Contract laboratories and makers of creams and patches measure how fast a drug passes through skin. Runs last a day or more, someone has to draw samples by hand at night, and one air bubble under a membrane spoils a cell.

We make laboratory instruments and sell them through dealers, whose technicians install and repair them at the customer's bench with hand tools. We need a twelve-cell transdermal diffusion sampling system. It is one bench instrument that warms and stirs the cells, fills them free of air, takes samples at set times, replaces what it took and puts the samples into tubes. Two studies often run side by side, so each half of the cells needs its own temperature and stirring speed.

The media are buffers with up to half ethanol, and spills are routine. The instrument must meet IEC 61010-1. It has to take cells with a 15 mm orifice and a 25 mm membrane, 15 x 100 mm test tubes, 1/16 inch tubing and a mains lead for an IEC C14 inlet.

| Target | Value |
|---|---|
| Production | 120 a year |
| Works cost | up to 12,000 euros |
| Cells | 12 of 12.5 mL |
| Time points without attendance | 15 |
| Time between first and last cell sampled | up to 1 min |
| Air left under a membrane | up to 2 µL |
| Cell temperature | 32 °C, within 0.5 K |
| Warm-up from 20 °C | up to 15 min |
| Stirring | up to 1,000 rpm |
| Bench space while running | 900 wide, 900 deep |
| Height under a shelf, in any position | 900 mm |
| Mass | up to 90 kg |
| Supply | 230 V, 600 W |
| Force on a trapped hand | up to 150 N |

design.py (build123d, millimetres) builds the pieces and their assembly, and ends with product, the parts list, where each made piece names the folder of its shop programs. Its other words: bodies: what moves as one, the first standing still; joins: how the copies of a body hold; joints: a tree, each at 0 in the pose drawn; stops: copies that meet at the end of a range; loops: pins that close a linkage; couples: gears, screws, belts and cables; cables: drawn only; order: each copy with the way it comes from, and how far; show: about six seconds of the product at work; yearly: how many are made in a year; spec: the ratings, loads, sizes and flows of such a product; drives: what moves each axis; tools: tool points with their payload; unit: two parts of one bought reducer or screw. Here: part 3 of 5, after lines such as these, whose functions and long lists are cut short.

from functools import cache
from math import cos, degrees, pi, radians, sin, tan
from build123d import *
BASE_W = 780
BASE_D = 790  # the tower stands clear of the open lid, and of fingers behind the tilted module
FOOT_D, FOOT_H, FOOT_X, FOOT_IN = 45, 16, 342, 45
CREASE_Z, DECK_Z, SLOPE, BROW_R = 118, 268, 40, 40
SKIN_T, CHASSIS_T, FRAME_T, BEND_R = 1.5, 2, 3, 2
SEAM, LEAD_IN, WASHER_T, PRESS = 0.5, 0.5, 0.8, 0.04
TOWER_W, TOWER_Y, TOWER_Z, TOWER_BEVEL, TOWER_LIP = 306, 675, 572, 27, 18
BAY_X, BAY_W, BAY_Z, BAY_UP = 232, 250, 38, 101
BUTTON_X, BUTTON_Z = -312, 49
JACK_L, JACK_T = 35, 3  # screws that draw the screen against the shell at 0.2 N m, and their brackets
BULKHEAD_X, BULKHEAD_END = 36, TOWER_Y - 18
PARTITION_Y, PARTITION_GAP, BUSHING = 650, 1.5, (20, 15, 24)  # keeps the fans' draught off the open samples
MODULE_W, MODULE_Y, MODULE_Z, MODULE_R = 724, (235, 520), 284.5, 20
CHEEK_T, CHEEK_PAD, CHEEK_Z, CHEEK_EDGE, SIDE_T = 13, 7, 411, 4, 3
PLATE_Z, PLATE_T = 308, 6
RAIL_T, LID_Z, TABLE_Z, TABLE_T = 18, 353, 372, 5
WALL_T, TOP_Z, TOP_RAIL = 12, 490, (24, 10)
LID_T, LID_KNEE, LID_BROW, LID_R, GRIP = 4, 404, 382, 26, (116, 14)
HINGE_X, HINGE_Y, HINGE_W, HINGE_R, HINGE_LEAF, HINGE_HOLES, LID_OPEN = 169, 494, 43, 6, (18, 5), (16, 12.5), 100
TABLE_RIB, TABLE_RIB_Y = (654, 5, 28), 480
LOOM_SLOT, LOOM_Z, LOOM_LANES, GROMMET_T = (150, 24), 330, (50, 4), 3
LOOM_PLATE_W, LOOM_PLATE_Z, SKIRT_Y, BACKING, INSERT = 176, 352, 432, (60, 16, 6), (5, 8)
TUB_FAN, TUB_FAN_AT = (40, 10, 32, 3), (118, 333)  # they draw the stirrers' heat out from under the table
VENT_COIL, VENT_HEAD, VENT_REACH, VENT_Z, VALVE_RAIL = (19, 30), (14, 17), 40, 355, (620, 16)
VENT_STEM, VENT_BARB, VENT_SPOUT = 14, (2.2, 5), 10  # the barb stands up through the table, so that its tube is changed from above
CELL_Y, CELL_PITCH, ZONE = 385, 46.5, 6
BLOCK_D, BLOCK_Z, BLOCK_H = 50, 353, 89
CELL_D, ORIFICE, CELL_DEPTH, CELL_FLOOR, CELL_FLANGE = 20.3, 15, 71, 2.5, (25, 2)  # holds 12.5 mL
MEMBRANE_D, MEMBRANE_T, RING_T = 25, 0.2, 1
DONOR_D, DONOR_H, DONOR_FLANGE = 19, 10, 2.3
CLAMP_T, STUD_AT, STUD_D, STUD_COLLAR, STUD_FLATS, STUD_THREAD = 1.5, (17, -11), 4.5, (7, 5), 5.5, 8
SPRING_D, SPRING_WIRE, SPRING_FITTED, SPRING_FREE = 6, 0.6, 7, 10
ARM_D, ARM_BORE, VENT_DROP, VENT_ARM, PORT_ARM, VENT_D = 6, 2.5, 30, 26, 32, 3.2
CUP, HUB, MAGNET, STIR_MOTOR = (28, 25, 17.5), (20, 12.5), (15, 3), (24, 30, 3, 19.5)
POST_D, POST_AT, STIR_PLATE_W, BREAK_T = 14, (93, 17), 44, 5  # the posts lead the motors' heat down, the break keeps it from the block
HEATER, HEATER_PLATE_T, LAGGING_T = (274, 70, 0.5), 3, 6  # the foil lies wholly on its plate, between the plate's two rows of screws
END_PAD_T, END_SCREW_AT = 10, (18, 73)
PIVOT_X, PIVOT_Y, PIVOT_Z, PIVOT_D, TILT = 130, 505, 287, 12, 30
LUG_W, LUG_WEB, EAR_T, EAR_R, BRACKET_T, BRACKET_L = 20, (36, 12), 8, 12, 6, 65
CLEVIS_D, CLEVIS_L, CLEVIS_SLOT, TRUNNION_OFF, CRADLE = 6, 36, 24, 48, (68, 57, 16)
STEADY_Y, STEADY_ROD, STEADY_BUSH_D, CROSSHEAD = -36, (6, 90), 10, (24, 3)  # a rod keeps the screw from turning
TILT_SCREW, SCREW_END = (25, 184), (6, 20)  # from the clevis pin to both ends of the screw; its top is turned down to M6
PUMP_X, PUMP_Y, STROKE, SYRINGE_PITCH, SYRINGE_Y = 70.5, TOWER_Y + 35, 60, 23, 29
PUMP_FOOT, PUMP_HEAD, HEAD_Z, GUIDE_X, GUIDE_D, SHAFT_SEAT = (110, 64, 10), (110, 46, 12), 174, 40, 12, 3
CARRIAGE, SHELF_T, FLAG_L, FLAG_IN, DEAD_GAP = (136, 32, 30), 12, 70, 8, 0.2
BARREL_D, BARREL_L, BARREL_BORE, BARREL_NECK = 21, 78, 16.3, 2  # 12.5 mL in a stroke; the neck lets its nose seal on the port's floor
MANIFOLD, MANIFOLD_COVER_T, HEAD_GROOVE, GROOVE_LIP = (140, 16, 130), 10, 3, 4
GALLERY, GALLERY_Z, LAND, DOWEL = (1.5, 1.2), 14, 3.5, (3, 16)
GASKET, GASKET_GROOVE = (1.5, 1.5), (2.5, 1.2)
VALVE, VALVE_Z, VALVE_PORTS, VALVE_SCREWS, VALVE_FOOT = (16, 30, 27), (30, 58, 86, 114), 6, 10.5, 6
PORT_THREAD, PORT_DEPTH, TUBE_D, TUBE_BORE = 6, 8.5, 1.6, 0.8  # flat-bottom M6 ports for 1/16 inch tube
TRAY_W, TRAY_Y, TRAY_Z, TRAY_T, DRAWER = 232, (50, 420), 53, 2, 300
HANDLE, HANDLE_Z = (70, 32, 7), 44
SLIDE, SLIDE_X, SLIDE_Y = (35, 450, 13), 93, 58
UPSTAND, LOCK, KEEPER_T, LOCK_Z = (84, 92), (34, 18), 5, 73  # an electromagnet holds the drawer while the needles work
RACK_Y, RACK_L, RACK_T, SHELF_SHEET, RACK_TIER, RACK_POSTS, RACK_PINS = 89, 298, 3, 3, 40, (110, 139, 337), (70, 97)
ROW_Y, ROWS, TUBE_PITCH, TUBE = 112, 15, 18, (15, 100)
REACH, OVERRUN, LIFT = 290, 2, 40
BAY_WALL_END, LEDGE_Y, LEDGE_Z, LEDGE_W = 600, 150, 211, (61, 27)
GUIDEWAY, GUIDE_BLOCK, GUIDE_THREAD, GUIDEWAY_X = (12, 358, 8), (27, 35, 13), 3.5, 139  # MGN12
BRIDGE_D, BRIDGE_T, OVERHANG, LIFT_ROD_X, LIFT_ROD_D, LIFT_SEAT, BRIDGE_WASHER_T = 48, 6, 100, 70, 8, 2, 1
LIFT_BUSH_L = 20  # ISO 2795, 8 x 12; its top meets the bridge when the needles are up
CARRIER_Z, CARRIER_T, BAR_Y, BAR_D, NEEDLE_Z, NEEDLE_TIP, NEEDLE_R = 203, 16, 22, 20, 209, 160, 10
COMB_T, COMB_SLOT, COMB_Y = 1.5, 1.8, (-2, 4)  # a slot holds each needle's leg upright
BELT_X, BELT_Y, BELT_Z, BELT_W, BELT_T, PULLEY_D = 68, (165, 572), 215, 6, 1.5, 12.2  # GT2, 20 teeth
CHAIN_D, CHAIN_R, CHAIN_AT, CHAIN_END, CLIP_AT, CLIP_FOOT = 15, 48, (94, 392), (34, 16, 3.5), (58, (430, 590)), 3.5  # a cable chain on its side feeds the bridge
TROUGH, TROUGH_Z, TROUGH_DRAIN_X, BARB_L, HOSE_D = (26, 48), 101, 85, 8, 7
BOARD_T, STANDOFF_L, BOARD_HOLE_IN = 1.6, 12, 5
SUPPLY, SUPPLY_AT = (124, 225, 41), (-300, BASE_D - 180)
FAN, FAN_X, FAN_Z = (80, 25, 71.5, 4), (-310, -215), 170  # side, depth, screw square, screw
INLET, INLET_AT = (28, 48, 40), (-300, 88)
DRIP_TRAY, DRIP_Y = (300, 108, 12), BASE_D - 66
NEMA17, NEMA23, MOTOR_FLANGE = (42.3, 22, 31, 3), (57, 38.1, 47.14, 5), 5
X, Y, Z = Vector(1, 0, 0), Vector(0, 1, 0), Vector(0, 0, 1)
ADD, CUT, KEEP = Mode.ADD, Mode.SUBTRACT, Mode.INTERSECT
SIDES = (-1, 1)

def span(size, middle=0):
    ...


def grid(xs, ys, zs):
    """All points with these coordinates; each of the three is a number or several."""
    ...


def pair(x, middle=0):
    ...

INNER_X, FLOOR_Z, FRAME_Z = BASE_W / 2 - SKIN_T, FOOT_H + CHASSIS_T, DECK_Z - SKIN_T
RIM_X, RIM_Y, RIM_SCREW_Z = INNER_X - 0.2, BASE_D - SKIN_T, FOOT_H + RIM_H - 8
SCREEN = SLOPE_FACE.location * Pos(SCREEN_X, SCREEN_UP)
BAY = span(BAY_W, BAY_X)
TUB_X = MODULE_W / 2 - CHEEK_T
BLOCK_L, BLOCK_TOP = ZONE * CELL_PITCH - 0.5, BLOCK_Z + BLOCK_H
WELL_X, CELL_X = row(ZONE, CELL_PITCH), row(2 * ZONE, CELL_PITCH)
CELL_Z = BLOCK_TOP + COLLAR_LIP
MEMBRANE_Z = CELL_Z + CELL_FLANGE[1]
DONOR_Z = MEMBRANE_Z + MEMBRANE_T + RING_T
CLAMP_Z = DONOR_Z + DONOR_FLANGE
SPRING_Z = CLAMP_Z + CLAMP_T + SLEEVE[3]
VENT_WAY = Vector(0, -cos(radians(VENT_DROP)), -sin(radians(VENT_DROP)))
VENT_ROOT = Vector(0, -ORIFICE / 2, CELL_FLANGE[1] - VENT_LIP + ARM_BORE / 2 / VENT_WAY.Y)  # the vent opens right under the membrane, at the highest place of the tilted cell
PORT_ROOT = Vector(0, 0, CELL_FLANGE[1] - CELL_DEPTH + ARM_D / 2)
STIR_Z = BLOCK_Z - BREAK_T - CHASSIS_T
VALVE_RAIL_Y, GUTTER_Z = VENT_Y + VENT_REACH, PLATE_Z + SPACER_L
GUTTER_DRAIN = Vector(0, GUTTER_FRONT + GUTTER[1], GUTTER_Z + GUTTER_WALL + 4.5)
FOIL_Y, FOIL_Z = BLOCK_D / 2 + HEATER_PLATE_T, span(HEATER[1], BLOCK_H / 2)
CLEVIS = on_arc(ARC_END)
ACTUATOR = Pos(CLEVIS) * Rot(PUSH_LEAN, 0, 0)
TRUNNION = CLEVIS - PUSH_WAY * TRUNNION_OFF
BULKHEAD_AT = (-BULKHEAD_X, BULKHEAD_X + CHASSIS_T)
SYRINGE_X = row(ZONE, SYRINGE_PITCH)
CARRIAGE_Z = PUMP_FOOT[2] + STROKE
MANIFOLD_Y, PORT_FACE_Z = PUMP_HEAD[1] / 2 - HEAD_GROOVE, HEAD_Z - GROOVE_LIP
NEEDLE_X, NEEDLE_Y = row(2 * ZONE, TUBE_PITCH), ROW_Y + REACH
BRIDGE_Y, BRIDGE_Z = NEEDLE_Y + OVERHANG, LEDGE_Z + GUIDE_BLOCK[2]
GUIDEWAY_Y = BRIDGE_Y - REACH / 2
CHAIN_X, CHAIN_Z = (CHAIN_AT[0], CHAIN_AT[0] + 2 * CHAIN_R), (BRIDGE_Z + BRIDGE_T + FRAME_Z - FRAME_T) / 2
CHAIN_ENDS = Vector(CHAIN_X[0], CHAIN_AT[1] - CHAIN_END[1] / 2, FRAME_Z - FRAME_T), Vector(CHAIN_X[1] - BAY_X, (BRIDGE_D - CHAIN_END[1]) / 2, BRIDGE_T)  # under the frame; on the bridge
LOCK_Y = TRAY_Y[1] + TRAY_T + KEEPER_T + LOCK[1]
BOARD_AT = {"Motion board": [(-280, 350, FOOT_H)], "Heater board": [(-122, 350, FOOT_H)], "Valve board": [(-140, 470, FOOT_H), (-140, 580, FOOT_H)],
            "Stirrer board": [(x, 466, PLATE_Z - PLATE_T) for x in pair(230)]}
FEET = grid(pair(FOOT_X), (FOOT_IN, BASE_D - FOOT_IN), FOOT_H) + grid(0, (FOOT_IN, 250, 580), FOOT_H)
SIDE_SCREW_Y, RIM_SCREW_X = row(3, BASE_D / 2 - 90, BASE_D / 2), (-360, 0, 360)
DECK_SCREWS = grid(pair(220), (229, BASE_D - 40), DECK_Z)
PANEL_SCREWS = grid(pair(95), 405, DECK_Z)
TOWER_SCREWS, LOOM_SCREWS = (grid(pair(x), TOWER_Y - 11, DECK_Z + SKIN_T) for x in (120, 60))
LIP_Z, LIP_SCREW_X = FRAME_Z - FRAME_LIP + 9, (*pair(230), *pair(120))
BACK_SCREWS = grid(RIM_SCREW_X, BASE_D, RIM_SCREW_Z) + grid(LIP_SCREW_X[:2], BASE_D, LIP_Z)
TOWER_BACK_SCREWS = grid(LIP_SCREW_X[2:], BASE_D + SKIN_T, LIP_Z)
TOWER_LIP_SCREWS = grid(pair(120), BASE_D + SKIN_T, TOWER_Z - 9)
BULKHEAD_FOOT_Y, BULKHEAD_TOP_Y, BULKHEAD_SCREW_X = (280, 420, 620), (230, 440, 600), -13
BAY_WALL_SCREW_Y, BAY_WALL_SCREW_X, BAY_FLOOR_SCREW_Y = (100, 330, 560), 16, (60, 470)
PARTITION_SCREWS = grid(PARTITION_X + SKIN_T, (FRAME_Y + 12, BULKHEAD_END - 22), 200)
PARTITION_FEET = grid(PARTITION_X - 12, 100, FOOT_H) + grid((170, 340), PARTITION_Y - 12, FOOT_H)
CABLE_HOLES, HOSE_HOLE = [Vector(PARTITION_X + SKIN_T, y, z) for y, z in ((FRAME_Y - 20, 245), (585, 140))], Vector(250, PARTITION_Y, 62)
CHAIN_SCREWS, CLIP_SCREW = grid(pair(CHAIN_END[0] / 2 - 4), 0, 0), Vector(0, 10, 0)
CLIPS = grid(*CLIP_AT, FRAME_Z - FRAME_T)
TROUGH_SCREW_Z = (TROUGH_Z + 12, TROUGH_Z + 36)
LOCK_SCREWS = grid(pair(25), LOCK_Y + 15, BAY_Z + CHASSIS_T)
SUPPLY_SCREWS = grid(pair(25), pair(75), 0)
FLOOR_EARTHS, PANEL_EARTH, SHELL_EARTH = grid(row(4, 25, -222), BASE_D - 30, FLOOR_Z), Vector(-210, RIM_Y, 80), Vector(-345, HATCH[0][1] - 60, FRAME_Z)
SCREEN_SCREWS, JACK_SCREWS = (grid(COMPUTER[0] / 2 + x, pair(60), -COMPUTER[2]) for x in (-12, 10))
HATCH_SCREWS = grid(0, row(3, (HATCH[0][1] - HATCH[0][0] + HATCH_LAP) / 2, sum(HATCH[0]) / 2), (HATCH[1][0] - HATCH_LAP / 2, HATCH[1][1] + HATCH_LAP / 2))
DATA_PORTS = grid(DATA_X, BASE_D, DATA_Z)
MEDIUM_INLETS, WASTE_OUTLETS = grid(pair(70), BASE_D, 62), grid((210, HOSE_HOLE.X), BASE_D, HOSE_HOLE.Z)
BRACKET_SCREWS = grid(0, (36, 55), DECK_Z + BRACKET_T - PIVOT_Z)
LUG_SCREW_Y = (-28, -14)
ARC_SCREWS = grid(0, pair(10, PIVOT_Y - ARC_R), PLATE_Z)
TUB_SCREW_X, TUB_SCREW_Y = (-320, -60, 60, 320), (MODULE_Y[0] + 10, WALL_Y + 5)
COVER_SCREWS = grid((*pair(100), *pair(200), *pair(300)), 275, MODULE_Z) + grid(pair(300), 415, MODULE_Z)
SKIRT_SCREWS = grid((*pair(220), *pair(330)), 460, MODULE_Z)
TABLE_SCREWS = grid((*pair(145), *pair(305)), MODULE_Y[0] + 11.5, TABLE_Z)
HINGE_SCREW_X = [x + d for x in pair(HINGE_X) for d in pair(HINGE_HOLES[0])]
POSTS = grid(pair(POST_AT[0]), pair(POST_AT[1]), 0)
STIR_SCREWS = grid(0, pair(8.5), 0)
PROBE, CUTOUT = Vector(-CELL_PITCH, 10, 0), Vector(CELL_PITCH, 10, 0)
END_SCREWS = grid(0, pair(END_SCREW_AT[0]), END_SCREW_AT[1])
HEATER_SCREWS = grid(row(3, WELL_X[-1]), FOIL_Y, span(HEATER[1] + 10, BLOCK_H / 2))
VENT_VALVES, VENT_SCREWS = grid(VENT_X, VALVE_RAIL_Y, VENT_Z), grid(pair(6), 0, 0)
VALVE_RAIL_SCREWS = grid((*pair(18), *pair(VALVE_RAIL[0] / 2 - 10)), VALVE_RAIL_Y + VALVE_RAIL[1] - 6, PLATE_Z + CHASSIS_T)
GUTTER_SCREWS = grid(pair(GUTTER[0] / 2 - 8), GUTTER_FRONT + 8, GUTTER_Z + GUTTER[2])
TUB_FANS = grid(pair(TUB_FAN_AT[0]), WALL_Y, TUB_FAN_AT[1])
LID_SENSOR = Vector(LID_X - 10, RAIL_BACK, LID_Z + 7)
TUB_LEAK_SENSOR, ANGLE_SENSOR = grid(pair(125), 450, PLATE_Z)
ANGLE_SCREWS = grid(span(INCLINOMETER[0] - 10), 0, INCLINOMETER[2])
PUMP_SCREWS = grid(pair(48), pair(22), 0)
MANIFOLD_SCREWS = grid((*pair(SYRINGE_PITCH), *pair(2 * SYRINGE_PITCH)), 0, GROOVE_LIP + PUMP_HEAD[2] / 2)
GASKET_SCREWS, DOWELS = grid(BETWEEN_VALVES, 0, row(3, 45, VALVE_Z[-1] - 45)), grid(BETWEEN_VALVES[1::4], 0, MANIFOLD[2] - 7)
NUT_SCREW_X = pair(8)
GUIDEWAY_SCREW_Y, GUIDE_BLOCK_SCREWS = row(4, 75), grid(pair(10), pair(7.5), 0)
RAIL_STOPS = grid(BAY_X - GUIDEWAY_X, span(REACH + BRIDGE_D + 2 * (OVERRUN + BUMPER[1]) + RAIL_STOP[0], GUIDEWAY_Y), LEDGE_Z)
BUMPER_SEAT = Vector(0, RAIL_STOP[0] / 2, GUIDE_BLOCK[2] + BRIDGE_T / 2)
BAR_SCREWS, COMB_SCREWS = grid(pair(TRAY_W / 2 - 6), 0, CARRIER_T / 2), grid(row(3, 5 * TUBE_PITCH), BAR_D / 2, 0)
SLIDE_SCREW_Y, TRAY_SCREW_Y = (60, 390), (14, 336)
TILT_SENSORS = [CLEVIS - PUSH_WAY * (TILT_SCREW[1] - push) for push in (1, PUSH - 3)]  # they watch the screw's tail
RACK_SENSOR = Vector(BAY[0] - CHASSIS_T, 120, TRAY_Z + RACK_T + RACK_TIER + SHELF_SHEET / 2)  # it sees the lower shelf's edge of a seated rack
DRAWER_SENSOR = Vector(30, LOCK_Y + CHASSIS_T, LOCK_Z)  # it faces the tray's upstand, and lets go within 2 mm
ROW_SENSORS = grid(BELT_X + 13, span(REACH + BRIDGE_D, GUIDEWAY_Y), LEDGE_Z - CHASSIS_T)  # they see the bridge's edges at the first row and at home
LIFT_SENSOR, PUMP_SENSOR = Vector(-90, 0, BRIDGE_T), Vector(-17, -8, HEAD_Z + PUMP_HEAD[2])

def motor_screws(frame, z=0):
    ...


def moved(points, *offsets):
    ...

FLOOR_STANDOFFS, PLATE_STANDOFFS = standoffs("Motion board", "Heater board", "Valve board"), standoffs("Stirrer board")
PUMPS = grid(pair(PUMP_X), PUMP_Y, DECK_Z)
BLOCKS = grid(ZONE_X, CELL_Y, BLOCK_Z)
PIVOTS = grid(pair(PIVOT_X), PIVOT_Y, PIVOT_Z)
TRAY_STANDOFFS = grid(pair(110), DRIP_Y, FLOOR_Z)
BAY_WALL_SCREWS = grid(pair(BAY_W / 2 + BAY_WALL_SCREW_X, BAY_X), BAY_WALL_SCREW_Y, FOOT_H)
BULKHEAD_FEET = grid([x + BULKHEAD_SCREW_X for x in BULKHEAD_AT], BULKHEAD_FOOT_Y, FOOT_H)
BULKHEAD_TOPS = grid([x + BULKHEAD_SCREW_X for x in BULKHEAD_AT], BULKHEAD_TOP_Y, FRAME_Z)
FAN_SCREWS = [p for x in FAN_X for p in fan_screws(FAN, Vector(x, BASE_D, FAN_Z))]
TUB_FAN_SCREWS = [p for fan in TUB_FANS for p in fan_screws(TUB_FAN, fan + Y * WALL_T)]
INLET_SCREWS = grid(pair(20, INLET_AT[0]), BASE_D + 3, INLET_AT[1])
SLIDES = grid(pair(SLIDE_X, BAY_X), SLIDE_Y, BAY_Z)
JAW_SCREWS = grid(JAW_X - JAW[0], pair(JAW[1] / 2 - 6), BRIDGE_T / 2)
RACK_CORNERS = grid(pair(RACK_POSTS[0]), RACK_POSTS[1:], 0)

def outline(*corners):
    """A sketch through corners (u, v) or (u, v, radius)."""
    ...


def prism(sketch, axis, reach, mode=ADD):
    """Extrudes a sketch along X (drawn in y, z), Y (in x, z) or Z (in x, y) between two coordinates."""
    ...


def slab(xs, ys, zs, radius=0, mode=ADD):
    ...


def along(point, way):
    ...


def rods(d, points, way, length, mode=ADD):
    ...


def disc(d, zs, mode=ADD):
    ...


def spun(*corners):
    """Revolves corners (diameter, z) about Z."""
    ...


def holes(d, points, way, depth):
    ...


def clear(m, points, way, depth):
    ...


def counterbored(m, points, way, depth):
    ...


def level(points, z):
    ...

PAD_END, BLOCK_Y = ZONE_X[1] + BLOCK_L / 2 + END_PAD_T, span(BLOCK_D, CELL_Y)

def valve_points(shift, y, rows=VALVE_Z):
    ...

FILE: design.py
def make_chain_end():
    with BuildPart() as end:
        wide, deep, foot = CHAIN_END
        middle = CHAIN_Z - BRIDGE_Z - BRIDGE_T
        slab(span(wide), span(deep), (0, foot), 2)
        slab(span(CHAIN_D + 3), span(deep), (0, middle + CHAIN_D / 2 + 2))
        holes(CHAIN_D + 0.2, (0, -deep / 2, middle), Y, deep)
        clear(3, CHAIN_SCREWS, Z, foot)
    return end.part


def make_bushing():
    with BuildPart() as bushing:
        d, bore, flange = BUSHING
        spun((bore, -6), (d - 1, -6), (d + 0.04, -4), (d + 0.04, 0), (flange, 0), (flange, 1.5), (bore, 1.5))
    return bushing.part


def make_vent_valve():
    with BuildPart() as valve:
        (d, length), (head, nose) = VENT_COIL, VENT_HEAD
        spun((0, 0), (d, 0), (d, length), (head, length), (head, length + nose, 1), (0, length + nose))
        spout, (barb, grip) = Vector(0, -VENT_SPOUT, VENT_REACH), VENT_BARB
        rods(VENT_D, spout, Y, VENT_SPOUT + VENT_STEM)
        rods(barb, spout, Y, VENT_SPOUT + VENT_STEM + grip)
        holes(1.2, spout, Y, VENT_SPOUT + VENT_STEM + grip)
        holes(2.5, VENT_SCREWS, Z, 6)
    return valve.part


def make_holding_magnet():
    with BuildPart() as magnet:
        disc(LOCK[0], (0, LOCK[1]))
        holes(4, (0, 0, 0), Z, 8)
    return magnet.part


def make_hinge_leaf(side):
    """Half of a friction hinge about X; a lug on the moving knuckle meets the fixed leaf (side 1) when the lid is open."""
    with BuildPart() as leaf:
        length, thick = HINGE_LEAF
        slab(span(HINGE_W), (side * 2, side * length), (-HINGE_R, thick - HINGE_R))
        if side > 0:
            rods(2 * HINGE_R, -X * HINGE_W / 2, X, HINGE_W)
            holes(2 * HINGE_R + 0.4, -X * 10, X, 20)
            rods(4, -X * 11, X, 22)
        else:
            holes(2 * HINGE_R + 0.4, -X * HINGE_W / 2, X, HINGE_W)
            slab(span(19.8), (-8, -2), (-HINGE_R, thick - HINGE_R))
            rods(2 * HINGE_R, -X * 9.9, X, 19.8)
            face = thick - HINGE_R
            prism(Rot(0, 0, LID_OPEN) * outline((4, face), (9, face), (9, face + 3, 1), (3, face + 5.5)), X, span(19.8))
            holes(4.04, -X * 11, X, 22)
        clear(4, grid(pair(HINGE_HOLES[0]), side * HINGE_HOLES[1], -HINGE_R), Z, thick)
    return leaf.part


def make_receptor():
    with BuildPart() as receptor:
        top = CELL_FLANGE[1]
        disc(CELL_D, (top - CELL_DEPTH - CELL_FLOOR, 0))
        disc(CELL_FLANGE[0], (0, top))
        rods(ARM_D, VENT_ROOT, VENT_WAY, VENT_ARM)
        rods(ARM_D, PORT_ROOT, -Y, PORT_ARM)
        disc(CELL_FLANGE[0], (top, top + ARM_D), CUT)  # the face is ground flat
        disc(ORIFICE, (top - CELL_DEPTH, top), CUT)
        holes(ARM_BORE, VENT_ROOT - VENT_WAY, VENT_WAY, VENT_ARM + 1)
        holes(ARM_BORE, PORT_ROOT - Z, -Y, PORT_ARM)
    return receptor.part


def make_donor():
    with BuildPart() as donor:
        spun((ORIFICE, 0), (CELL_FLANGE[0], 0), (CELL_FLANGE[0], DONOR_FLANGE), (DONOR_D, DONOR_FLANGE), (DONOR_D, DONOR_H), (ORIFICE, DONOR_H))
    return donor.part


def make_cell_fitting(tube):
    with BuildPart() as fitting:
        spun((ARM_D, -5), (8, -5), (8, 3), (tube + 3, 8), (tube, 8), (tube, 2), (4.6, 0), (ARM_D, 0))
    return fitting.part


def make_stir_bar():
    with BuildPart() as bar:
        rods(5, (-6, 0, 2.5), X, 12)
        fillet(bar.edges().filter_by(GeomType.CIRCLE), 2)
    return bar.part


def make_stirrer_motor():
    with BuildPart() as motor:
        d, length, shaft, _ = STIR_MOTOR
        disc(d, (-length, 0))
        disc(8, (0, 1.5))
        disc(shaft + 0.04, (4 - length, 1.5), CUT)
        holes(2.5, STIR_SCREWS, -Z, 4.5)
    return motor.part


def make_motor_shaft(d, inside, outside, flat):
    with BuildPart() as shaft:
        disc(d, (-inside, outside))
        slab((d / 2 - flat, d), span(d), (4, outside), mode=CUT)
    return shaft.part


def make_stepper(frame, length, shaft, through=False):
    with BuildPart() as motor:
        side, pilot, _, screw = frame
        slab(span(side), span(side), (-length, 0), 4)
        disc(pilot, (0, 1.6))
        disc(shaft + 0.06, (-length if through else 4 - length, 2), CUT)
        if frame is NEMA23:  # plain holes in a flange, with room for the heads behind it
            holes(screw + 0.1, motor_screws(frame), -Z, MOTOR_FLANGE)
            for corner in motor_screws(frame):
                slab(span(10, corner.X), span(10, corner.Y), (-length, -MOTOR_FLANGE), mode=CUT)
        else:
            holes(screw, motor_screws(frame), -Z, 2 * screw)
    return motor.part


def make_lead_screw(inside, length, journal=0):
    with BuildPart() as screw:
        disc(8, (-inside, length))
        if journal:
            disc(6.005, (length, length + journal))  # k5
    return screw.part


def make_tilt_screw():
    with BuildPart() as screw:
        (m, end), top = SCREW_END, TILT_SCREW[1] - TILT_SCREW[0]
        disc(8, (0, top - end))
        disc(m, (top - end, top))
    return screw.part


def make_lead_nut():
    with BuildPart() as nut:
        spun((8.06, -5), (22, -5), (22, 0), (10.2, 0), (10.2, 14), (8.06, 14))
        holes(3, grid(NUT_SCREW_X, 0, 0), -Z, 5)
    return nut.part


def make_clevis():
    with BuildPart() as clevis:
        d, neck = CLEVIS_D, -CLEVIS_SLOT - CLEVIS_D / 2
        prism(outline((-d, d / 2), (-d / 2, d + 1), (d / 2, d + 1), (d, d / 2), (d, neck), (-d, neck)), X, pair(d))
        disc(10, (-CLEVIS_L, neck))
        slab(span(d), pair(d), (-CLEVIS_SLOT, d + 1), mode=CUT)
        holes(d, -X * d, X, 2 * d)
        disc(SCREW_END[0], (-CLEVIS_L, -CLEVIS_SLOT), CUT)
    return clevis.part


def make_shaft_collar():
    with BuildPart() as collar:
        disc(28, (0, 11))
        disc(GUIDE_D, (0, 11), CUT)
        slab(span(1.6), (-14, 0), (0, 11), mode=CUT)
        rods(4, (-8, -9.5, 5.5), X, 16)
    return collar.part


def make_syringe_barrel():
    with BuildPart() as barrel:
        bore_end = -(BARREL_L - STROKE - 10)
        spun((2, PORT_DEPTH), (4, PORT_DEPTH), (4.6, 5.5), (PORT_THREAD, 5.5), (PORT_THREAD, -BARREL_NECK), (BARREL_D, -BARREL_NECK), (BARREL_D, -BARREL_L), (BARREL_BORE, -BARREL_L), (BARREL_BORE, bore_end), (2, bore_end))
    return barrel.part


def make_plunger():
    with BuildPart() as plunger:
        length = PORT_FACE_Z - (BARREL_L - STROKE - 10) - CARRIAGE_Z - SHELF_T - DEAD_GAP
        spun((3, 0), (10, 0), (10, 6), (6, 6), (6, length - 8), (BARREL_BORE - 0.02, length - 8), (BARREL_BORE - 0.02, length), (0, length), (0, 9), (3, 9))
    return plunger.part


def make_valve():
    with BuildPart() as valve:
        wide, deep, high = VALVE
        slab(span(wide), span(high), (0, VALVE_FOOT), 1)
        slab(span(wide), span(15), (VALVE_FOOT, deep), 1)
        clear(2.5, grid(0, pair(VALVE_SCREWS), 0), Z, VALVE_FOOT)
        holes(1.5, grid(span(VALVE_PORTS), 0, 0), Z, 3)
        slab(span(VALVE_PORTS + 1.5), span(1.5), (2, 3.5), mode=CUT)
    return valve.part


def make_slide_channel():
    with BuildPart() as track:
        wide, length, high = SLIDE
        slab(span(wide), (0, length), (0, high - 2))
        slab(span(wide - 8), (0, length - 3), (4, high), mode=CUT)
        slab(span(8), (length - DRAWER - 23, length - DRAWER - 13), (4, 6))  # stop
        for side in SIDES:  # ball tracks
            slab((side * 11.05, side * wide / 2), (0, length), (high - 4, high - 2))
        holes(4, grid(0, SLIDE_SCREW_Y, 0), Z, 4)
    return track.part


def make_slide_runner():
    with BuildPart() as runner:
        wide, length, high = SLIDE
        slab(span(wide - 8.1), (0, length - 3), (4.05, high))
        slab(span(9), (0, length - 13), (4, 6.5), mode=CUT)
        for side in SIDES:  # ball tracks
            slab((side * 11, side * wide / 2), (0, length), (high - 4.05, high), mode=CUT)
        holes(3, grid(0, TRAY_SCREW_Y, high), -Z, 6)
    return runner.part


def make_handle():
    with BuildPart() as handle:
        wide, reach, d = HANDLE
        with BuildLine() as path:
            FilletPolyline((-wide / 2, 0, 0), (-wide / 2, 0, reach), (wide / 2, 0, reach), (wide / 2, 0, 0), radius=6)
        with BuildSketch(Plane.XY), Locations((-wide / 2, 0)):
            Circle(d / 2)
        sweep(path=path.line)
        rods(10, grid(span(wide), 0, 0), Z, 6)
        holes(3, grid(span(wide), 0, 0), Z, 9)
    return handle.part


def make_sample_tube():
    with BuildPart() as tube:
        d, length = TUBE
        spun((0, 0), (d, 0, d / 2 - 0.5), (d, length), (d - 2, length), (d - 2, 1, d / 2 - 1.5), (0, 1))
    return tube.part

def guideway_section(play):
    half, high = GUIDEWAY[0] / 2 + play, GUIDEWAY[2] + play
    side = [(half, 0), (half, 4.5), (half - 1, 5.5), (half, 6.5), (half, high)]
    return outline(*side, *[(-u, v) for u, v in side[::-1]])


def make_guideway():
    with BuildPart() as rail:
        prism(guideway_section(0), Y, span(GUIDEWAY[1]))
        counterbored(3, grid(0, GUIDEWAY_SCREW_Y, GUIDEWAY[2]), -Z, GUIDEWAY[2])
    return rail.part


def make_guide_block():
    with BuildPart() as block:
        slab(span(GUIDE_BLOCK[0]), span(GUIDE_BLOCK[1]), (3, GUIDE_BLOCK[2]))
        prism(guideway_section(0.03), Y, span(GUIDE_BLOCK[1]), CUT)
        holes(3, level(GUIDE_BLOCK_SCREWS, GUIDE_BLOCK[2]), -Z, GUIDE_THREAD)
    return block.part


def make_pulley(hub):
    with BuildPart() as pulley:
        disc(16, (-1.2, -0.2))
        disc(PULLEY_D, (-0.2, BELT_W + 0.2))
        disc(16, (BELT_W + 0.2, BELT_W + 1.2 + hub))
        disc(5.02, (-1.2, BELT_W + 1.2 + hub), CUT)
        if hub:
            holes(3, Z * (BELT_W + 4), X, 8)
    return pulley.part


def make_idler_stud():
    with BuildPart() as stud:
        low = BELT_Z - LEDGE_Z - 1.3
        spun((0, -5), (4, -5), (4, 0), (8, 0), (8, low), (5, low), (5, low + BELT_W + 2.6), (8, low + BELT_W + 2.6), (8, low + BELT_W + 5), (0, low + BELT_W + 5))
    return stud.part


def make_belt():
    with BuildPart() as belt:
        with BuildSketch():
            SlotCenterToCenter(BELT_Y[1] - BELT_Y[0], PULLEY_D + 2 * BELT_T, rotation=90)
            SlotCenterToCenter(BELT_Y[1] - BELT_Y[0], PULLEY_D, rotation=90, mode=CUT)
        extrude(amount=BELT_W)
    return belt.part


# ---------------------------------------------------------------- where each copy lies
def at(points, turn=Rot()):
    return [Pos(p) * turn for p in (points if isinstance(points, list) else [points])]


def driven(points, way):
    """Screws and fittings that enter along this way."""
    return [along(p, -way) for p in (points if isinstance(points, list) else [points])]


def within(frames, places):
    return [frame * place for frame in frames for place in places]


def cells(z):
    return at(grid(CELL_X, CELL_Y, z))


def clamps(z):
    return within(cells(z), at([Vector(STUD_AT) * side for side in SIDES]))


def in_pumps(places):
    return within(at(PUMPS), places)


def nuts(points, out):
    """Self-clinching nuts on the face of a sheet that looks this way."""
    return driven(points, -out)


def wall_feet(side):
    return nuts(level([p for p in BAY_WALL_SCREWS if (p.X - BAY_X) * side > 0], FLOOR_Z + CHASSIS_T), Z)


def bulkhead_nuts(k):
    x, flange = BULKHEAD_AT[k] + BULKHEAD_SCREW_X, FRAME_Z - FRAME_T - CHASSIS_T
    return nuts(grid(x, BULKHEAD_FOOT_Y, FLOOR_Z + CHASSIS_T), Z) + nuts(grid(x, BULKHEAD_TOP_Y, flange), -Z) + nuts(TILT_SENSORS[k] + X * SIDES[k] * BULKHEAD_X, X * -SIDES[k])


HOME, UPSIDE_DOWN, REARWARD = [Pos()], Rot(180, 0, 0), Rot(-90, 0, 180)
BRIDGE, CARRIER = [Pos(BAY_X, BRIDGE_Y, BRIDGE_Z)], [Pos(BAY_X, BRIDGE_Y, CARRIER_Z)]
TRAY, RACK = [Pos(BAY_X, 0, 0)], [Pos(BAY_X, 0, TRAY_Z)]
CRADLE_AT = [ACTUATOR * Pos(0, 0, -TRUNNION_OFF)]
SCREEN_SIDES = [SCREEN, SCREEN * Rot(0, 0, 180)]
GUIDEWAYS = grid(pair(GUIDEWAY_X, BAY_X), GUIDEWAY_Y, LEDGE_Z)
ROW_MOTOR = Vector(BELT_X, BELT_Y[1], LEDGE_Z - CHASSIS_T)
HINGES = grid(pair(HINGE_X), HINGE_Y, TOP_Z + HINGE_R)
MANIFOLD_AT, MANIFOLD_BACK = Vector(0, MANIFOLD_Y, PORT_FACE_Z), MANIFOLD[1] + MANIFOLD_COVER_T
VALVES = in_pumps(at(moved(valve_points(VALVE_PORTS / 2, MANIFOLD_BACK), MANIFOLD_AT), REARWARD))
EARTHS = [*[Plane(p, Y, Z).location for p in FLOOR_EARTHS], Plane(PANEL_EARTH, Z, -Y).location, Plane(SHELL_EARTH, -X, -Z).location]
UNDER_FRAME, UNDER_LEDGE = FRAME_Z - FRAME_T, LEDGE_Z - CHASSIS_T
CARRIAGE_TOP = CARRIAGE_Z + CARRIAGE[2]
TIERS = (RACK_T, RACK_T + RACK_TIER + SHELF_SHEET)
LIFT_ROD_L = LIFT_BUSH_L + LIFT  # under the bridge
BUTTON = along((BUTTON_X, 0, BUTTON_Z), -Y)
LEAK_SENSOR = Vector(0, DRIP_Y, FLOOR_Z + 1)
FORWARD, CROSSHEAD_Z = Rot(90, 0, 0), -CLEVIS_L - CROSSHEAD[1]
CHAIN_ENDS_AT = [Pos(CHAIN_ENDS[0]) * UPSIDE_DOWN, BRIDGE[0] * Pos(CHAIN_ENDS[1])]
HINGE_THREADS = grid(HINGE_SCREW_X, HINGE_Y + HINGE_HOLES[1], TOP_Z)
BRIDGE_SCREWS = moved(level(GUIDE_BLOCK_SCREWS, BRIDGE_T), -X * GUIDEWAY_X, X * GUIDEWAY_X)
MANIFOLD_WASHERS = moved(MANIFOLD_SCREWS, MANIFOLD_AT + Y * MANIFOLD_BACK)
BAR = [Pos(BAY_X, NEEDLE_Y + BAR_Y, CARRIER_Z)]
RAIL_STOPS_AT = [Pos(RAIL_STOPS[0]), Pos(RAIL_STOPS[1]) * Rot(0, 0, 180)]

AT = {
    # cabinet
    "Floor": HOME, "Shell": HOME, "Deck frame": HOME, "Deck panel": HOME, "Rear panel": HOME, "Tower hood": HOME, "Tower back": HOME,
    "Side wall": at(grid((-BASE_W / 2, INNER_X), 0, 0)),
    "Hatch nut": [p for side in SIDES for p in nuts(moved(HATCH_SCREWS, X * side * INNER_X), X * -side)],
    "Service panel": at(grid((-BASE_W / 2 - SKIN_T, BASE_W / 2), 0, 0)),
    "Hatch screw": [p for side in SIDES for p in driven(moved(HATCH_SCREWS, X * side * (BASE_W / 2 + SKIN_T)), X * -side)],
    "Deck seal": HOME, "Slot rim": at(Z * DECK_Z),
    "Tower side": at(grid((-TOWER_W / 2, TOWER_W / 2 - SKIN_T), 0, 0)),
    "Bulkhead": at(grid(BULKHEAD_AT, 0, 0)),
    "Foot": at(FEET, UPSIDE_DOWN),
    "Foot nut": at(level(FEET, FLOOR_Z)),
    "Floor nut": [p for side in SIDES for p in nuts(grid(side * (RIM_X - CHASSIS_T), SIDE_SCREW_Y, RIM_SCREW_Z), X * -side)] + nuts(grid(RIM_SCREW_X, RIM_Y - CHASSIS_T, RIM_SCREW_Z), -Y),
    "Frame nut": nuts(level(DECK_SCREWS + PANEL_SCREWS + TOWER_SCREWS + LOOM_SCREWS, UNDER_FRAME), -Z) + nuts(grid(LIP_SCREW_X, RIM_Y - FRAME_T, LIP_Z), -Y),
    "Bracket nut": nuts(level(moved(BRACKET_SCREWS, *PIVOTS), UNDER_FRAME), -Z),
    "Bulkhead nut": bulkhead_nuts(0) + bulkhead_nuts(1),
    "Bay partition": HOME, "Partition screw": driven(PARTITION_SCREWS, -X), "Partition nut": nuts(moved(PARTITION_SCREWS, -X * (SKIN_T + CHASSIS_T)), -X),
    "Partition foot nut": nuts(level(PARTITION_FEET, FLOOR_Z + SKIN_T), Z), "Cable bushing": driven(CABLE_HOLES, -X) + driven(HOSE_HOLE, Y),
    "Tower nut": nuts(moved(TOWER_LIP_SCREWS, -Y * 2 * SKIN_T), -Y),
    "Floor screw": driven(BAY_WALL_SCREWS + BULKHEAD_FEET + PARTITION_FEET, Z),
    "Frame screw": driven(BULKHEAD_TOPS, -Z),
    "Shell screw": driven(DECK_SCREWS, -Z),
    "Side screw": [p for side in SIDES for p in driven(grid(side * BASE_W / 2, SIDE_SCREW_Y, RIM_SCREW_Z), X * -side)],
    "Loom plate": HOME, "Loom plate screw": driven(LOOM_SCREWS, -Z),
    "Panel screw": driven(PANEL_SCREWS, -Z),
    "Tower screw": driven(TOWER_SCREWS, -Z),
    "Rear screw": driven(BACK_SCREWS, -Y),
    "Tower back screw": driven(TOWER_BACK_SCREWS, -Y),
    "Tower lip screw": driven(TOWER_LIP_SCREWS, -Y),
    "Touch glass": [SCREEN], "Panel computer": [SCREEN], "Screen bracket": SCREEN_SIDES,
    "Screen screw": within(SCREEN_SIDES, driven(moved(SCREEN_SCREWS, -Z * JACK_T), Z)),
    "Jack nut": within(SCREEN_SIDES, at(JACK_SCREWS)), "Jack screw": within(SCREEN_SIDES, driven(level(JACK_SCREWS, -SKIN_T - JACK_L), Z)),
    "Power button": [BUTTON], "Button cap": [BUTTON * Pos(0, 0, -4)], "Button nut": [BUTTON * Pos(0, 0, -SKIN_T) * UPSIDE_DOWN],
    # electrics and medium supply
    "Power supply": [Pos(*SUPPLY_AT, FLOOR_Z)],
    "Supply screw": driven(moved(SUPPLY_SCREWS, (*SUPPLY_AT, FOOT_H)), Z),
    **{name: at(moved([Z * STANDOFF_L], *places)) for name, places in BOARD_AT.items()},
    "Floor standoff": at(FLOOR_STANDOFFS), "Plate standoff": at(PLATE_STANDOFFS),
    "Board screw": driven(moved(FLOOR_STANDOFFS, Z * (STANDOFF_L + BOARD_T)), -Z),
    "Stirrer board screw": driven(moved(PLATE_STANDOFFS, Z * (STANDOFF_L + BOARD_T)), -Z),
    "Earth stud": within(EARTHS[:-2], at(-Z * CHASSIS_T)) + within(EARTHS[-2:], at(-Z * SKIN_T)),
    "Earth washer": EARTHS, "Earth lug": within(EARTHS, at(Z * WASHER_T)), "Earth nut": within(EARTHS, at(Z * 2 * WASHER_T)),  # on bare or masked metal
    "Cable clip": at(CLIPS), "Clip screw": driven(moved(CLIPS, CLIP_SCREW - Z * CLIP_FOOT), Z),
    "Chain end": CHAIN_ENDS_AT, "Chain screw": within(CHAIN_ENDS_AT, at(level(CHAIN_SCREWS, CHAIN_END[2]))),
    "Fan": driven(grid(FAN_X, RIM_Y, FAN_Z), Y), "Fan screw": driven(FAN_SCREWS, -Y), "Fan nut": driven(moved(FAN_SCREWS, -Y * (SKIN_T + FAN[1])), Y),
    "Mains inlet": at(Vector(INLET_AT[0], BASE_D, INLET_AT[1]), REARWARD), "Inlet screw": driven(INLET_SCREWS, -Y),
    "Inlet nut": nuts(moved(INLET_SCREWS, -Y * (3 + SKIN_T)), -Y),
    "Medium inlet": at(MEDIUM_INLETS, REARWARD), "Medium inlet nut": driven(moved(MEDIUM_INLETS, -Y * SKIN_T), Y),
    "Waste outlet": driven(WASTE_OUTLETS, -Y), "Waste outlet nut": driven(moved(WASTE_OUTLETS, -Y * SKIN_T), Y),
    "USB port": at(DATA_PORTS[0], REARWARD), "Network port": at(DATA_PORTS[1], REARWARD), "Data port nut": driven(moved(DATA_PORTS, -Y * SKIN_T), Y),
    "Drip tray": [Pos(0, DRIP_Y, FLOOR_Z)], "Leak sensor": at([LEAK_SENSOR, TUB_LEAK_SENSOR]),
    "Tray standoff": at(TRAY_STANDOFFS), "Drip tray screw": driven(level(TRAY_STANDOFFS, FOOT_H), Z),
    # tilt axis
    "Pivot bracket": at(PIVOTS), "Pivot lug": at(PIVOTS),
    "Pivot bush": driven(moved(PIVOTS, -X * LUG_W / 2), -X),
    "Pivot pin": driven(moved(PIVOTS, -X * (LUG_W / 2 + 0.3 + EAR_T)), X),
    "Pivot clip": driven(moved(PIVOTS, X * (LUG_W / 2 + EAR_T + 0.52)), -X),
    "Bracket screw": driven(moved(BRACKET_SCREWS, *PIVOTS), -Z),
    "Lug screw": driven(moved(grid(pair(PIVOT_X), LUG_SCREW_Y, PLATE_Z), Y * PIVOT_Y) + ARC_SCREWS, -Z),
    "Tilt arm": HOME,
    "Clevis": [ACTUATOR], "Crosshead": [ACTUATOR * Pos(0, 0, CROSSHEAD_Z)], "Clevis nut": [ACTUATOR * Pos(0, 0, CROSSHEAD_Z) * UPSIDE_DOWN],
    "Steady rod": [ACTUATOR * Pos(0, STEADY_Y, CROSSHEAD_Z - STEADY_ROD[1])], "Steady screw": [ACTUATOR * Pos(0, STEADY_Y, -CLEVIS_L)],
    "Steady bush": within(CRADLE_AT, at(Vector(0, STEADY_Y, -CRADLE[2] / 2))),
    "Clevis pin": driven(CLEVIS - X * CLEVIS_D, X), "Clevis clip": driven(CLEVIS + X * (CLEVIS_D + 0.25), -X),
    "Tilt screw": [ACTUATOR * Pos(0, 0, -TILT_SCREW[1])],
    "Motor cradle": CRADLE_AT, "Tilt motor": within(CRADLE_AT, at(-Z * CRADLE[2] / 2)),
    "Tilt motor screw": within(CRADLE_AT, driven(motor_screws(NEMA23, -CRADLE[2] / 2 - MOTOR_FLANGE), Z)),
    "Trunnion bush": [along(TRUNNION + X * side * (BULKHEAD_X - 1.5), X * side) for side in SIDES],
    "Trunnion screw": [along(TRUNNION + X * side * (CRADLE[0] / 2 + 6), X * side) for side in SIDES],
    "Tilt sensor": [along(p + X * side * (BULKHEAD_X + CHASSIS_T), X * side) for side, p in zip(SIDES, TILT_SENSORS)],
    "Inclinometer": at(ANGLE_SENSOR), "Inclinometer screw": driven(moved(ANGLE_SCREWS, ANGLE_SENSOR), -Z),
    # cell module
    **{name: HOME for name in ("Base plate", "Bottom cover", "Rear skirt", "Left cheek", "Right cheek", "Front rail", "Rear wall", "Top rail", "Table", "Table seal", "Table ledge", "Lid",
                               "Overflow gutter", "Valve rail")},
    "Table rib": at(Vector(0, TABLE_RIB_Y, TABLE_Z)), "Tub side": at(grid((-TUB_X, TUB_X - SIDE_T), 0, 0)),
    "Tub fan": driven(TUB_FANS, Y), "Tub fan screw": driven(TUB_FAN_SCREWS, -Y), "Tub fan nut": driven(moved(TUB_FAN_SCREWS, -Y * (WALL_T + TUB_FAN[1])), Y),
    "Loom grommet": at([Vector(0, y, LOOM_Z) for y in (MODULE_Y[1], TOWER_Y - GROMMET_T)], REARWARD),
    "Gutter barb": driven(GUTTER_DRAIN, -Y), "Gutter standoff": at(level(GUTTER_SCREWS, GUTTER_Z), UPSIDE_DOWN), "Gutter screw": driven(GUTTER_SCREWS, -Z),
    "Vent valve": at(VENT_VALVES, FORWARD), "Vent valve screw": driven(moved(moved(VENT_SCREWS, *VENT_VALVES), Y * CHASSIS_T), -Y), "Valve rail screw": driven(VALVE_RAIL_SCREWS, -Z),
    "Table screw": driven(TABLE_SCREWS, -Z), "Lid sensor": driven(LID_SENSOR, -Y),
    "Tub screw": driven(grid(TUB_SCREW_X, TUB_SCREW_Y[0], PLATE_Z - PLATE_T) + grid(TUB_SCREW_X[::3], TUB_SCREW_Y[1], PLATE_Z - PLATE_T), Z),
    "Cover standoff": at(moved(COVER_SCREWS + SKIRT_SCREWS, Z * SKIN_T)), "Cover screw": driven(COVER_SCREWS + SKIRT_SCREWS, Z),
    "Hinge base": at(HINGES), "Hinge leaf": at(HINGES),
    "Hinge insert": at(HINGE_THREADS), "Hinge screw": driven(moved(HINGE_THREADS, Z * HINGE_LEAF[1]), -Z),
    "Lid screw": driven(grid(HINGE_SCREW_X, HINGE_Y - HINGE_HOLES[1], TOP_Z + HINGE_LEAF[1]), -Z),
    "Hinge backing": at(grid(pair(HINGE_X), HINGE_Y - HINGE_HOLES[1], TOP_Z - LID_T - BACKING[2])),
    "Heater block": at(BLOCKS), "Stirrer plate": at(level(BLOCKS, STIR_Z)), "Thermal break": at(level(BLOCKS, BLOCK_Z - BREAK_T)),
    "Block post": at(level(moved(POSTS, *BLOCKS), PLATE_Z)), "Block screw": driven(level(moved(POSTS, *BLOCKS), PLATE_Z - PLATE_T), Z),
    "Heater plate": at(BLOCKS), "Heater plate screw": driven(moved(HEATER_SCREWS, *BLOCKS), -Y),
    "Heater foil": at(moved(BLOCKS, (0, FOIL_Y, BLOCK_H / 2)), REARWARD),
    "Lagging": at(moved(BLOCKS, Y * (FOIL_Y + HEATER[2]))),
    "End pad": at(grid(pair(PAD_END - END_PAD_T / 2), CELL_Y, BLOCK_Z)),
    "End pad screw": [p for side in SIDES for p in driven(moved(END_SCREWS, (side * PAD_END, CELL_Y, BLOCK_Z)), X * -side)],
    "Block probe": driven(moved(BLOCKS, PROBE), Z), "Block cut-out": driven(moved(BLOCKS, CUTOUT), Z),
    "Stirrer motor": cells(STIR_Z), "Stirrer shaft": cells(STIR_Z), "Stirrer screw": within(cells(STIR_Z + CHASSIS_T), driven(STIR_SCREWS, -Z)),
    "Shield cup": cells(BLOCK_Z), "Magnet hub": cells(BLOCK_Z + 4), "Magnet": cells(BLOCK_Z + 4 + HUB[1] - MAGNET[1]),
    "Hub screw": within(cells(BLOCK_Z + 8), driven(X * (STIR_MOTOR[2] / 2 - 0.3 + 8), -X)),
    "Cell collar": cells(BLOCK_TOP), "Receptor": cells(CELL_Z), "Stir bar": cells(MEMBRANE_Z - CELL_DEPTH),
    "Vent fitting": within(cells(CELL_Z), driven(VENT_ROOT + VENT_WAY * VENT_ARM, -VENT_WAY)), "Cell fitting": within(cells(CELL_Z), driven(PORT_ROOT - Y * PORT_ARM, Y)),
    "Membrane": cells(MEMBRANE_Z), "Dosing ring": cells(MEMBRANE_Z + MEMBRANE_T), "Donor": cells(DONOR_Z), "Donor cap": cells(DONOR_Z + DONOR_H),
    "Clamp plate": cells(CLAMP_Z), "Clamp stud": clamps(BLOCK_TOP), "Spring sleeve": clamps(CLAMP_Z + CLAMP_T),
    "Clamp spring": clamps(SPRING_Z), "Clamp knob": clamps(SPRING_Z + SPRING_FITTED),
    # syringe pumps
    "Pump foot": at(PUMPS), "Pump motor": at(PUMPS), "Pump lead screw": at(PUMPS),
    "Pump screw": in_pumps(driven(level(PUMP_SCREWS, UNDER_FRAME - DECK_Z), Z)),
    "Pump motor screw": in_pumps(driven(motor_screws(NEMA23, -MOTOR_FLANGE), Z)),
    "Pump shaft": in_pumps(at(grid(pair(GUIDE_X), 0, PUMP_FOOT[2] - SHAFT_SEAT))),
    "Shaft foot screw": in_pumps(driven(grid(pair(GUIDE_X), 0, SHAFT_SEAT), Z)),
    "Shaft head screw": in_pumps(driven(grid(pair(GUIDE_X), 0, HEAD_Z + PUMP_HEAD[2]), -Z)),
    "Pump carriage": in_pumps(at(Z * CARRIAGE_Z)), "Pump nut": in_pumps(at(Z * CARRIAGE_Z)),
    "Pump nut screw": in_pumps(driven(grid(NUT_SCREW_X, 0, CARRIAGE_TOP), -Z)),
    "Shaft collar": in_pumps(at(grid(pair(GUIDE_X), 0, CARRIAGE_TOP))),
    "Home flag": in_pumps(at(level([PUMP_SENSOR], CARRIAGE_TOP + FLAG_L - FLAG_IN))), "Flag nut": in_pumps(at(level([PUMP_SENSOR], CARRIAGE_TOP))),
    "Pump bush": in_pumps(at(grid(pair(GUIDE_X), 0, CARRIAGE_Z))),
    "Pump head": in_pumps(at(Z * HEAD_Z)), "Pump sensor": in_pumps(at(PUMP_SENSOR)),
    "Bearing outer ring": in_pumps(at(Z * (HEAD_Z + PUMP_HEAD[2] - 6))), "Bearing inner ring": in_pumps(at(Z * (HEAD_Z + PUMP_HEAD[2] - 6))),
    "Manifold": in_pumps(at(MANIFOLD_AT)), "Manifold cover": in_pumps(at(MANIFOLD_AT + Y * MANIFOLD[1])),
    "Gallery gasket": in_pumps(at(moved(grid(SYRINGE_X, MANIFOLD[1] - GASKET_GROOVE[1], 0), MANIFOLD_AT))),
    "Manifold dowel": in_pumps(at(moved(DOWELS, MANIFOLD_AT + Y * (MANIFOLD[1] - DOWEL[1] / 2)), REARWARD)),
    "Gasket screw": in_pumps(driven(moved(GASKET_SCREWS, MANIFOLD_AT + Y * MANIFOLD_BACK), -Y)),
    "Manifold washer": in_pumps(driven(MANIFOLD_WASHERS, -Y)), "Manifold screw": in_pumps(driven(moved(MANIFOLD_WASHERS, Y * WASHER_T), -Y)),
    "Valve": VALVES, "Valve screw": within(VALVES, at(grid(0, pair(VALVE_SCREWS), VALVE_FOOT))),
    "Manifold fitting": in_pumps(driven(moved(valve_points(VALVE_PORTS, 0, VALVE_Z[:-1]), MANIFOLD_AT), Y)),
    "Air filter": in_pumps(driven(moved(valve_points(VALVE_PORTS, 0, VALVE_Z[-1]), MANIFOLD_AT), Y)),
    "Syringe barrel": in_pumps(at(grid(SYRINGE_X, SYRINGE_Y, PORT_FACE_Z))), "Plunger": in_pumps(at(grid(SYRINGE_X, SYRINGE_Y, CARRIAGE_Z + SHELF_T))),
    "Plunger screw": in_pumps(driven(grid(SYRINGE_X, SYRINGE_Y, CARRIAGE_Z + 3.5), Z)),
    # fraction collector
    "Left bay wall": HOME, "Right bay wall": HOME, "Bay floor": HOME,
    "Bay floor nut": [p for side, x in zip(SIDES, BAY) for p in nuts(grid(x - side * CHASSIS_T, BAY_FLOOR_SCREW_Y, RIM_SCREW_Z), X * -side)]
    + within(TRAY, nuts(level(LOCK_SCREWS, BAY_Z - CHASSIS_T), -Z)),
    "Bay wall nut": wall_feet(-1) + wall_feet(1),
    "Left wall nut": nuts(Vector(BELT_X, BELT_Y[0], UNDER_LEDGE), -Z) + nuts(level(ROW_SENSORS, LEDGE_Z), Z) + nuts(RACK_SENSOR + X * CHASSIS_T, X),
    "Guideway nut": nuts(moved(grid(0, GUIDEWAY_SCREW_Y, -CHASSIS_T), *GUIDEWAYS), -Z),
    "Bay screw": [p for side, x in zip(SIDES, BAY) for p in driven(grid(x + side * CHASSIS_T, BAY_FLOOR_SCREW_Y, RIM_SCREW_Z), X * -side)],
    "Waste trough": [Pos(BAY_X, NEEDLE_Y, TROUGH_Z)], "Trough barb": driven(Vector(BAY_X + TROUGH_DRAIN_X, NEEDLE_Y, TROUGH_Z), Z),
    "Trough screw": [p for side, x in zip(SIDES, BAY) for p in driven(grid(x + side * CHASSIS_T, NEEDLE_Y, TROUGH_SCREW_Z), X * -side)],
    "Slide channel": at(SLIDES), "Slide runner": at(SLIDES), "Slide screw": driven(moved(grid(0, SLIDE_SCREW_Y, -CHASSIS_T), *SLIDES), Z),
    "Tray": TRAY, "Tray screw": driven(moved(grid(0, TRAY_SCREW_Y, TRAY_Z - BAY_Z), *SLIDES), -Z),
    "Handle": [Pos(BAY_X, TRAY_Y[0], HANDLE_Z) * Rot(90, 0, 0)], "Handle screw": driven(grid(span(HANDLE[0], BAY_X), TRAY_Y[0] + TRAY_T, HANDLE_Z), -Y),
    "Rack pin": within(RACK, at(grid(pair(RACK_PINS[0]), RACK_PINS[1], 0))), "Rack pin screw": within(RACK, driven(grid(pair(RACK_PINS[0]), RACK_PINS[1], -TRAY_T), Z)),
    "Rack base": RACK, "Rack shelf": within(RACK, at([Z * (z + RACK_TIER) for z in TIERS])),
    "Rack post": within(RACK, at(moved(RACK_CORNERS, *[Z * z for z in TIERS]))),
    "Rack screw": within(RACK, driven(RACK_CORNERS, Z)), "Rack nut": within(RACK, at(level(RACK_CORNERS, TIERS[1] + RACK_TIER + SHELF_SHEET))),
    "Sample tube": within(RACK, at(grid(NEEDLE_X, ROW_Y + (ROWS - 1) * TUBE_PITCH, RACK_T))),  # one row of the fifteen
    "Bay sensor": driven(RACK_SENSOR, X) + driven(ROW_SENSORS, Z),
    "Lock bracket": TRAY, "Lock bracket screw": within(TRAY, driven(LOCK_SCREWS, -Z)),
    "Drawer sensor": within(TRAY, driven(DRAWER_SENSOR, -Y)), "Drawer sensor nut": within(TRAY, nuts(DRAWER_SENSOR - Y * CHASSIS_T, -Y)),

    "Drawer magnet": within(TRAY, at(Vector(0, LOCK_Y, LOCK_Z), FORWARD)), "Drawer magnet screw": within(TRAY, driven(Vector(0, LOCK_Y + CHASSIS_T, LOCK_Z), -Y)),
    "Keeper": within(TRAY, at(Vector(0, LOCK_Y - LOCK[1], LOCK_Z), FORWARD)), "Keeper screw": within(TRAY, driven(Vector(0, TRAY_Y[1], LOCK_Z), Y)),
    "Guideway": at(GUIDEWAYS), "Guide block": at(grid(pair(GUIDEWAY_X, BAY_X), BRIDGE_Y, LEDGE_Z)),
    "Guideway screw": driven(moved(grid(0, GUIDEWAY_SCREW_Y, GUIDEWAY[2] - 3.5), *GUIDEWAYS), -Z),
    "Rail stop": RAIL_STOPS_AT, "Rail stop screw": driven(level(RAIL_STOPS, UNDER_LEDGE), Z), "Bumper": within(RAIL_STOPS_AT, driven(BUMPER_SEAT, -Y)),
    "Row motor": at(ROW_MOTOR), "Row motor shaft": at(ROW_MOTOR), "Row motor screw": driven(moved(motor_screws(NEMA17, CHASSIS_T), ROW_MOTOR), -Z),
    "Row pulley": [Pos(BELT_X, BELT_Y[1], BELT_Z)], "Pulley screw": driven(Vector(BELT_X + 8, BELT_Y[1], BELT_Z + BELT_W + 4), -X),
    "Idler stud": [Pos(BELT_X, BELT_Y[0], LEDGE_Z)], "Idler": [Pos(BELT_X, BELT_Y[0], BELT_Z)], "Belt": [Pos(BELT_X, sum(BELT_Y) / 2, BELT_Z)],
    "Bridge": BRIDGE, "Belt clamp": BRIDGE, "Belt jaw": BRIDGE, "Jaw screw": within(BRIDGE, driven(JAW_SCREWS, X)),
    "Bridge washer": within(BRIDGE, at(BRIDGE_SCREWS)), "Bridge screw": within(BRIDGE, at(moved(BRIDGE_SCREWS, Z * BRIDGE_WASHER_T))),
    "Lift motor": within(BRIDGE, at(Z * BRIDGE_T, UPSIDE_DOWN)), "Lift lead screw": within(BRIDGE, at(Z * BRIDGE_T, UPSIDE_DOWN)),
    "Lift motor screw": within(BRIDGE, driven(motor_screws(NEMA17), Z)), "Lift sensor": within(BRIDGE, at(LIFT_SENSOR)),
    "Lift shaft": within(BRIDGE, at(grid(pair(LIFT_ROD_X), 0, -LIFT_ROD_L))), "Lift shaft screw": within(BRIDGE, driven(grid(pair(LIFT_ROD_X), 0, BRIDGE_T), -Z)),
    "Stop washer": within(BRIDGE, at(grid(pair(LIFT_ROD_X), 0, -LIFT_ROD_L), UPSIDE_DOWN)), "Stop screw": within(BRIDGE, driven(grid(pair(LIFT_ROD_X), 0, -LIFT_ROD_L - WASHER_T), Z)),
    "Needle carrier": CARRIER, "Lift bush": within(CARRIER, at(grid(pair(LIFT_ROD_X), 0, BRIDGE_Z - CARRIER_Z - LIFT_BUSH_L))),
    "Lift nut": within(CARRIER, at(Z * CARRIER_T, UPSIDE_DOWN)), "Lift nut screw": within(CARRIER, driven(grid(NUT_SCREW_X, 0, 0), Z)),
    "Needle bar": BAR, "Needle bar washer": within(BAR, driven(BAR_SCREWS, Y)), "Needle bar screw": within(BAR, driven(moved(BAR_SCREWS, -Y * WASHER_T), Y)),
    "Needle comb": BAR, "Comb screw": within(BAR, driven(level(COMB_SCREWS, -COMB_T), Z)),
    "Needle": within(TRAY, at(grid(NEEDLE_X, NEEDLE_Y, NEEDLE_TIP))), "Needle fitting": within(TRAY, driven(grid(NEEDLE_X, NEEDLE_Y + BAR_Y, NEEDLE_Z), Y)),
    "Line fitting": within(TRAY, driven(grid(NEEDLE_X, NEEDLE_Y + BAR_Y + BAR_D, NEEDLE_Z), -Y)),
}
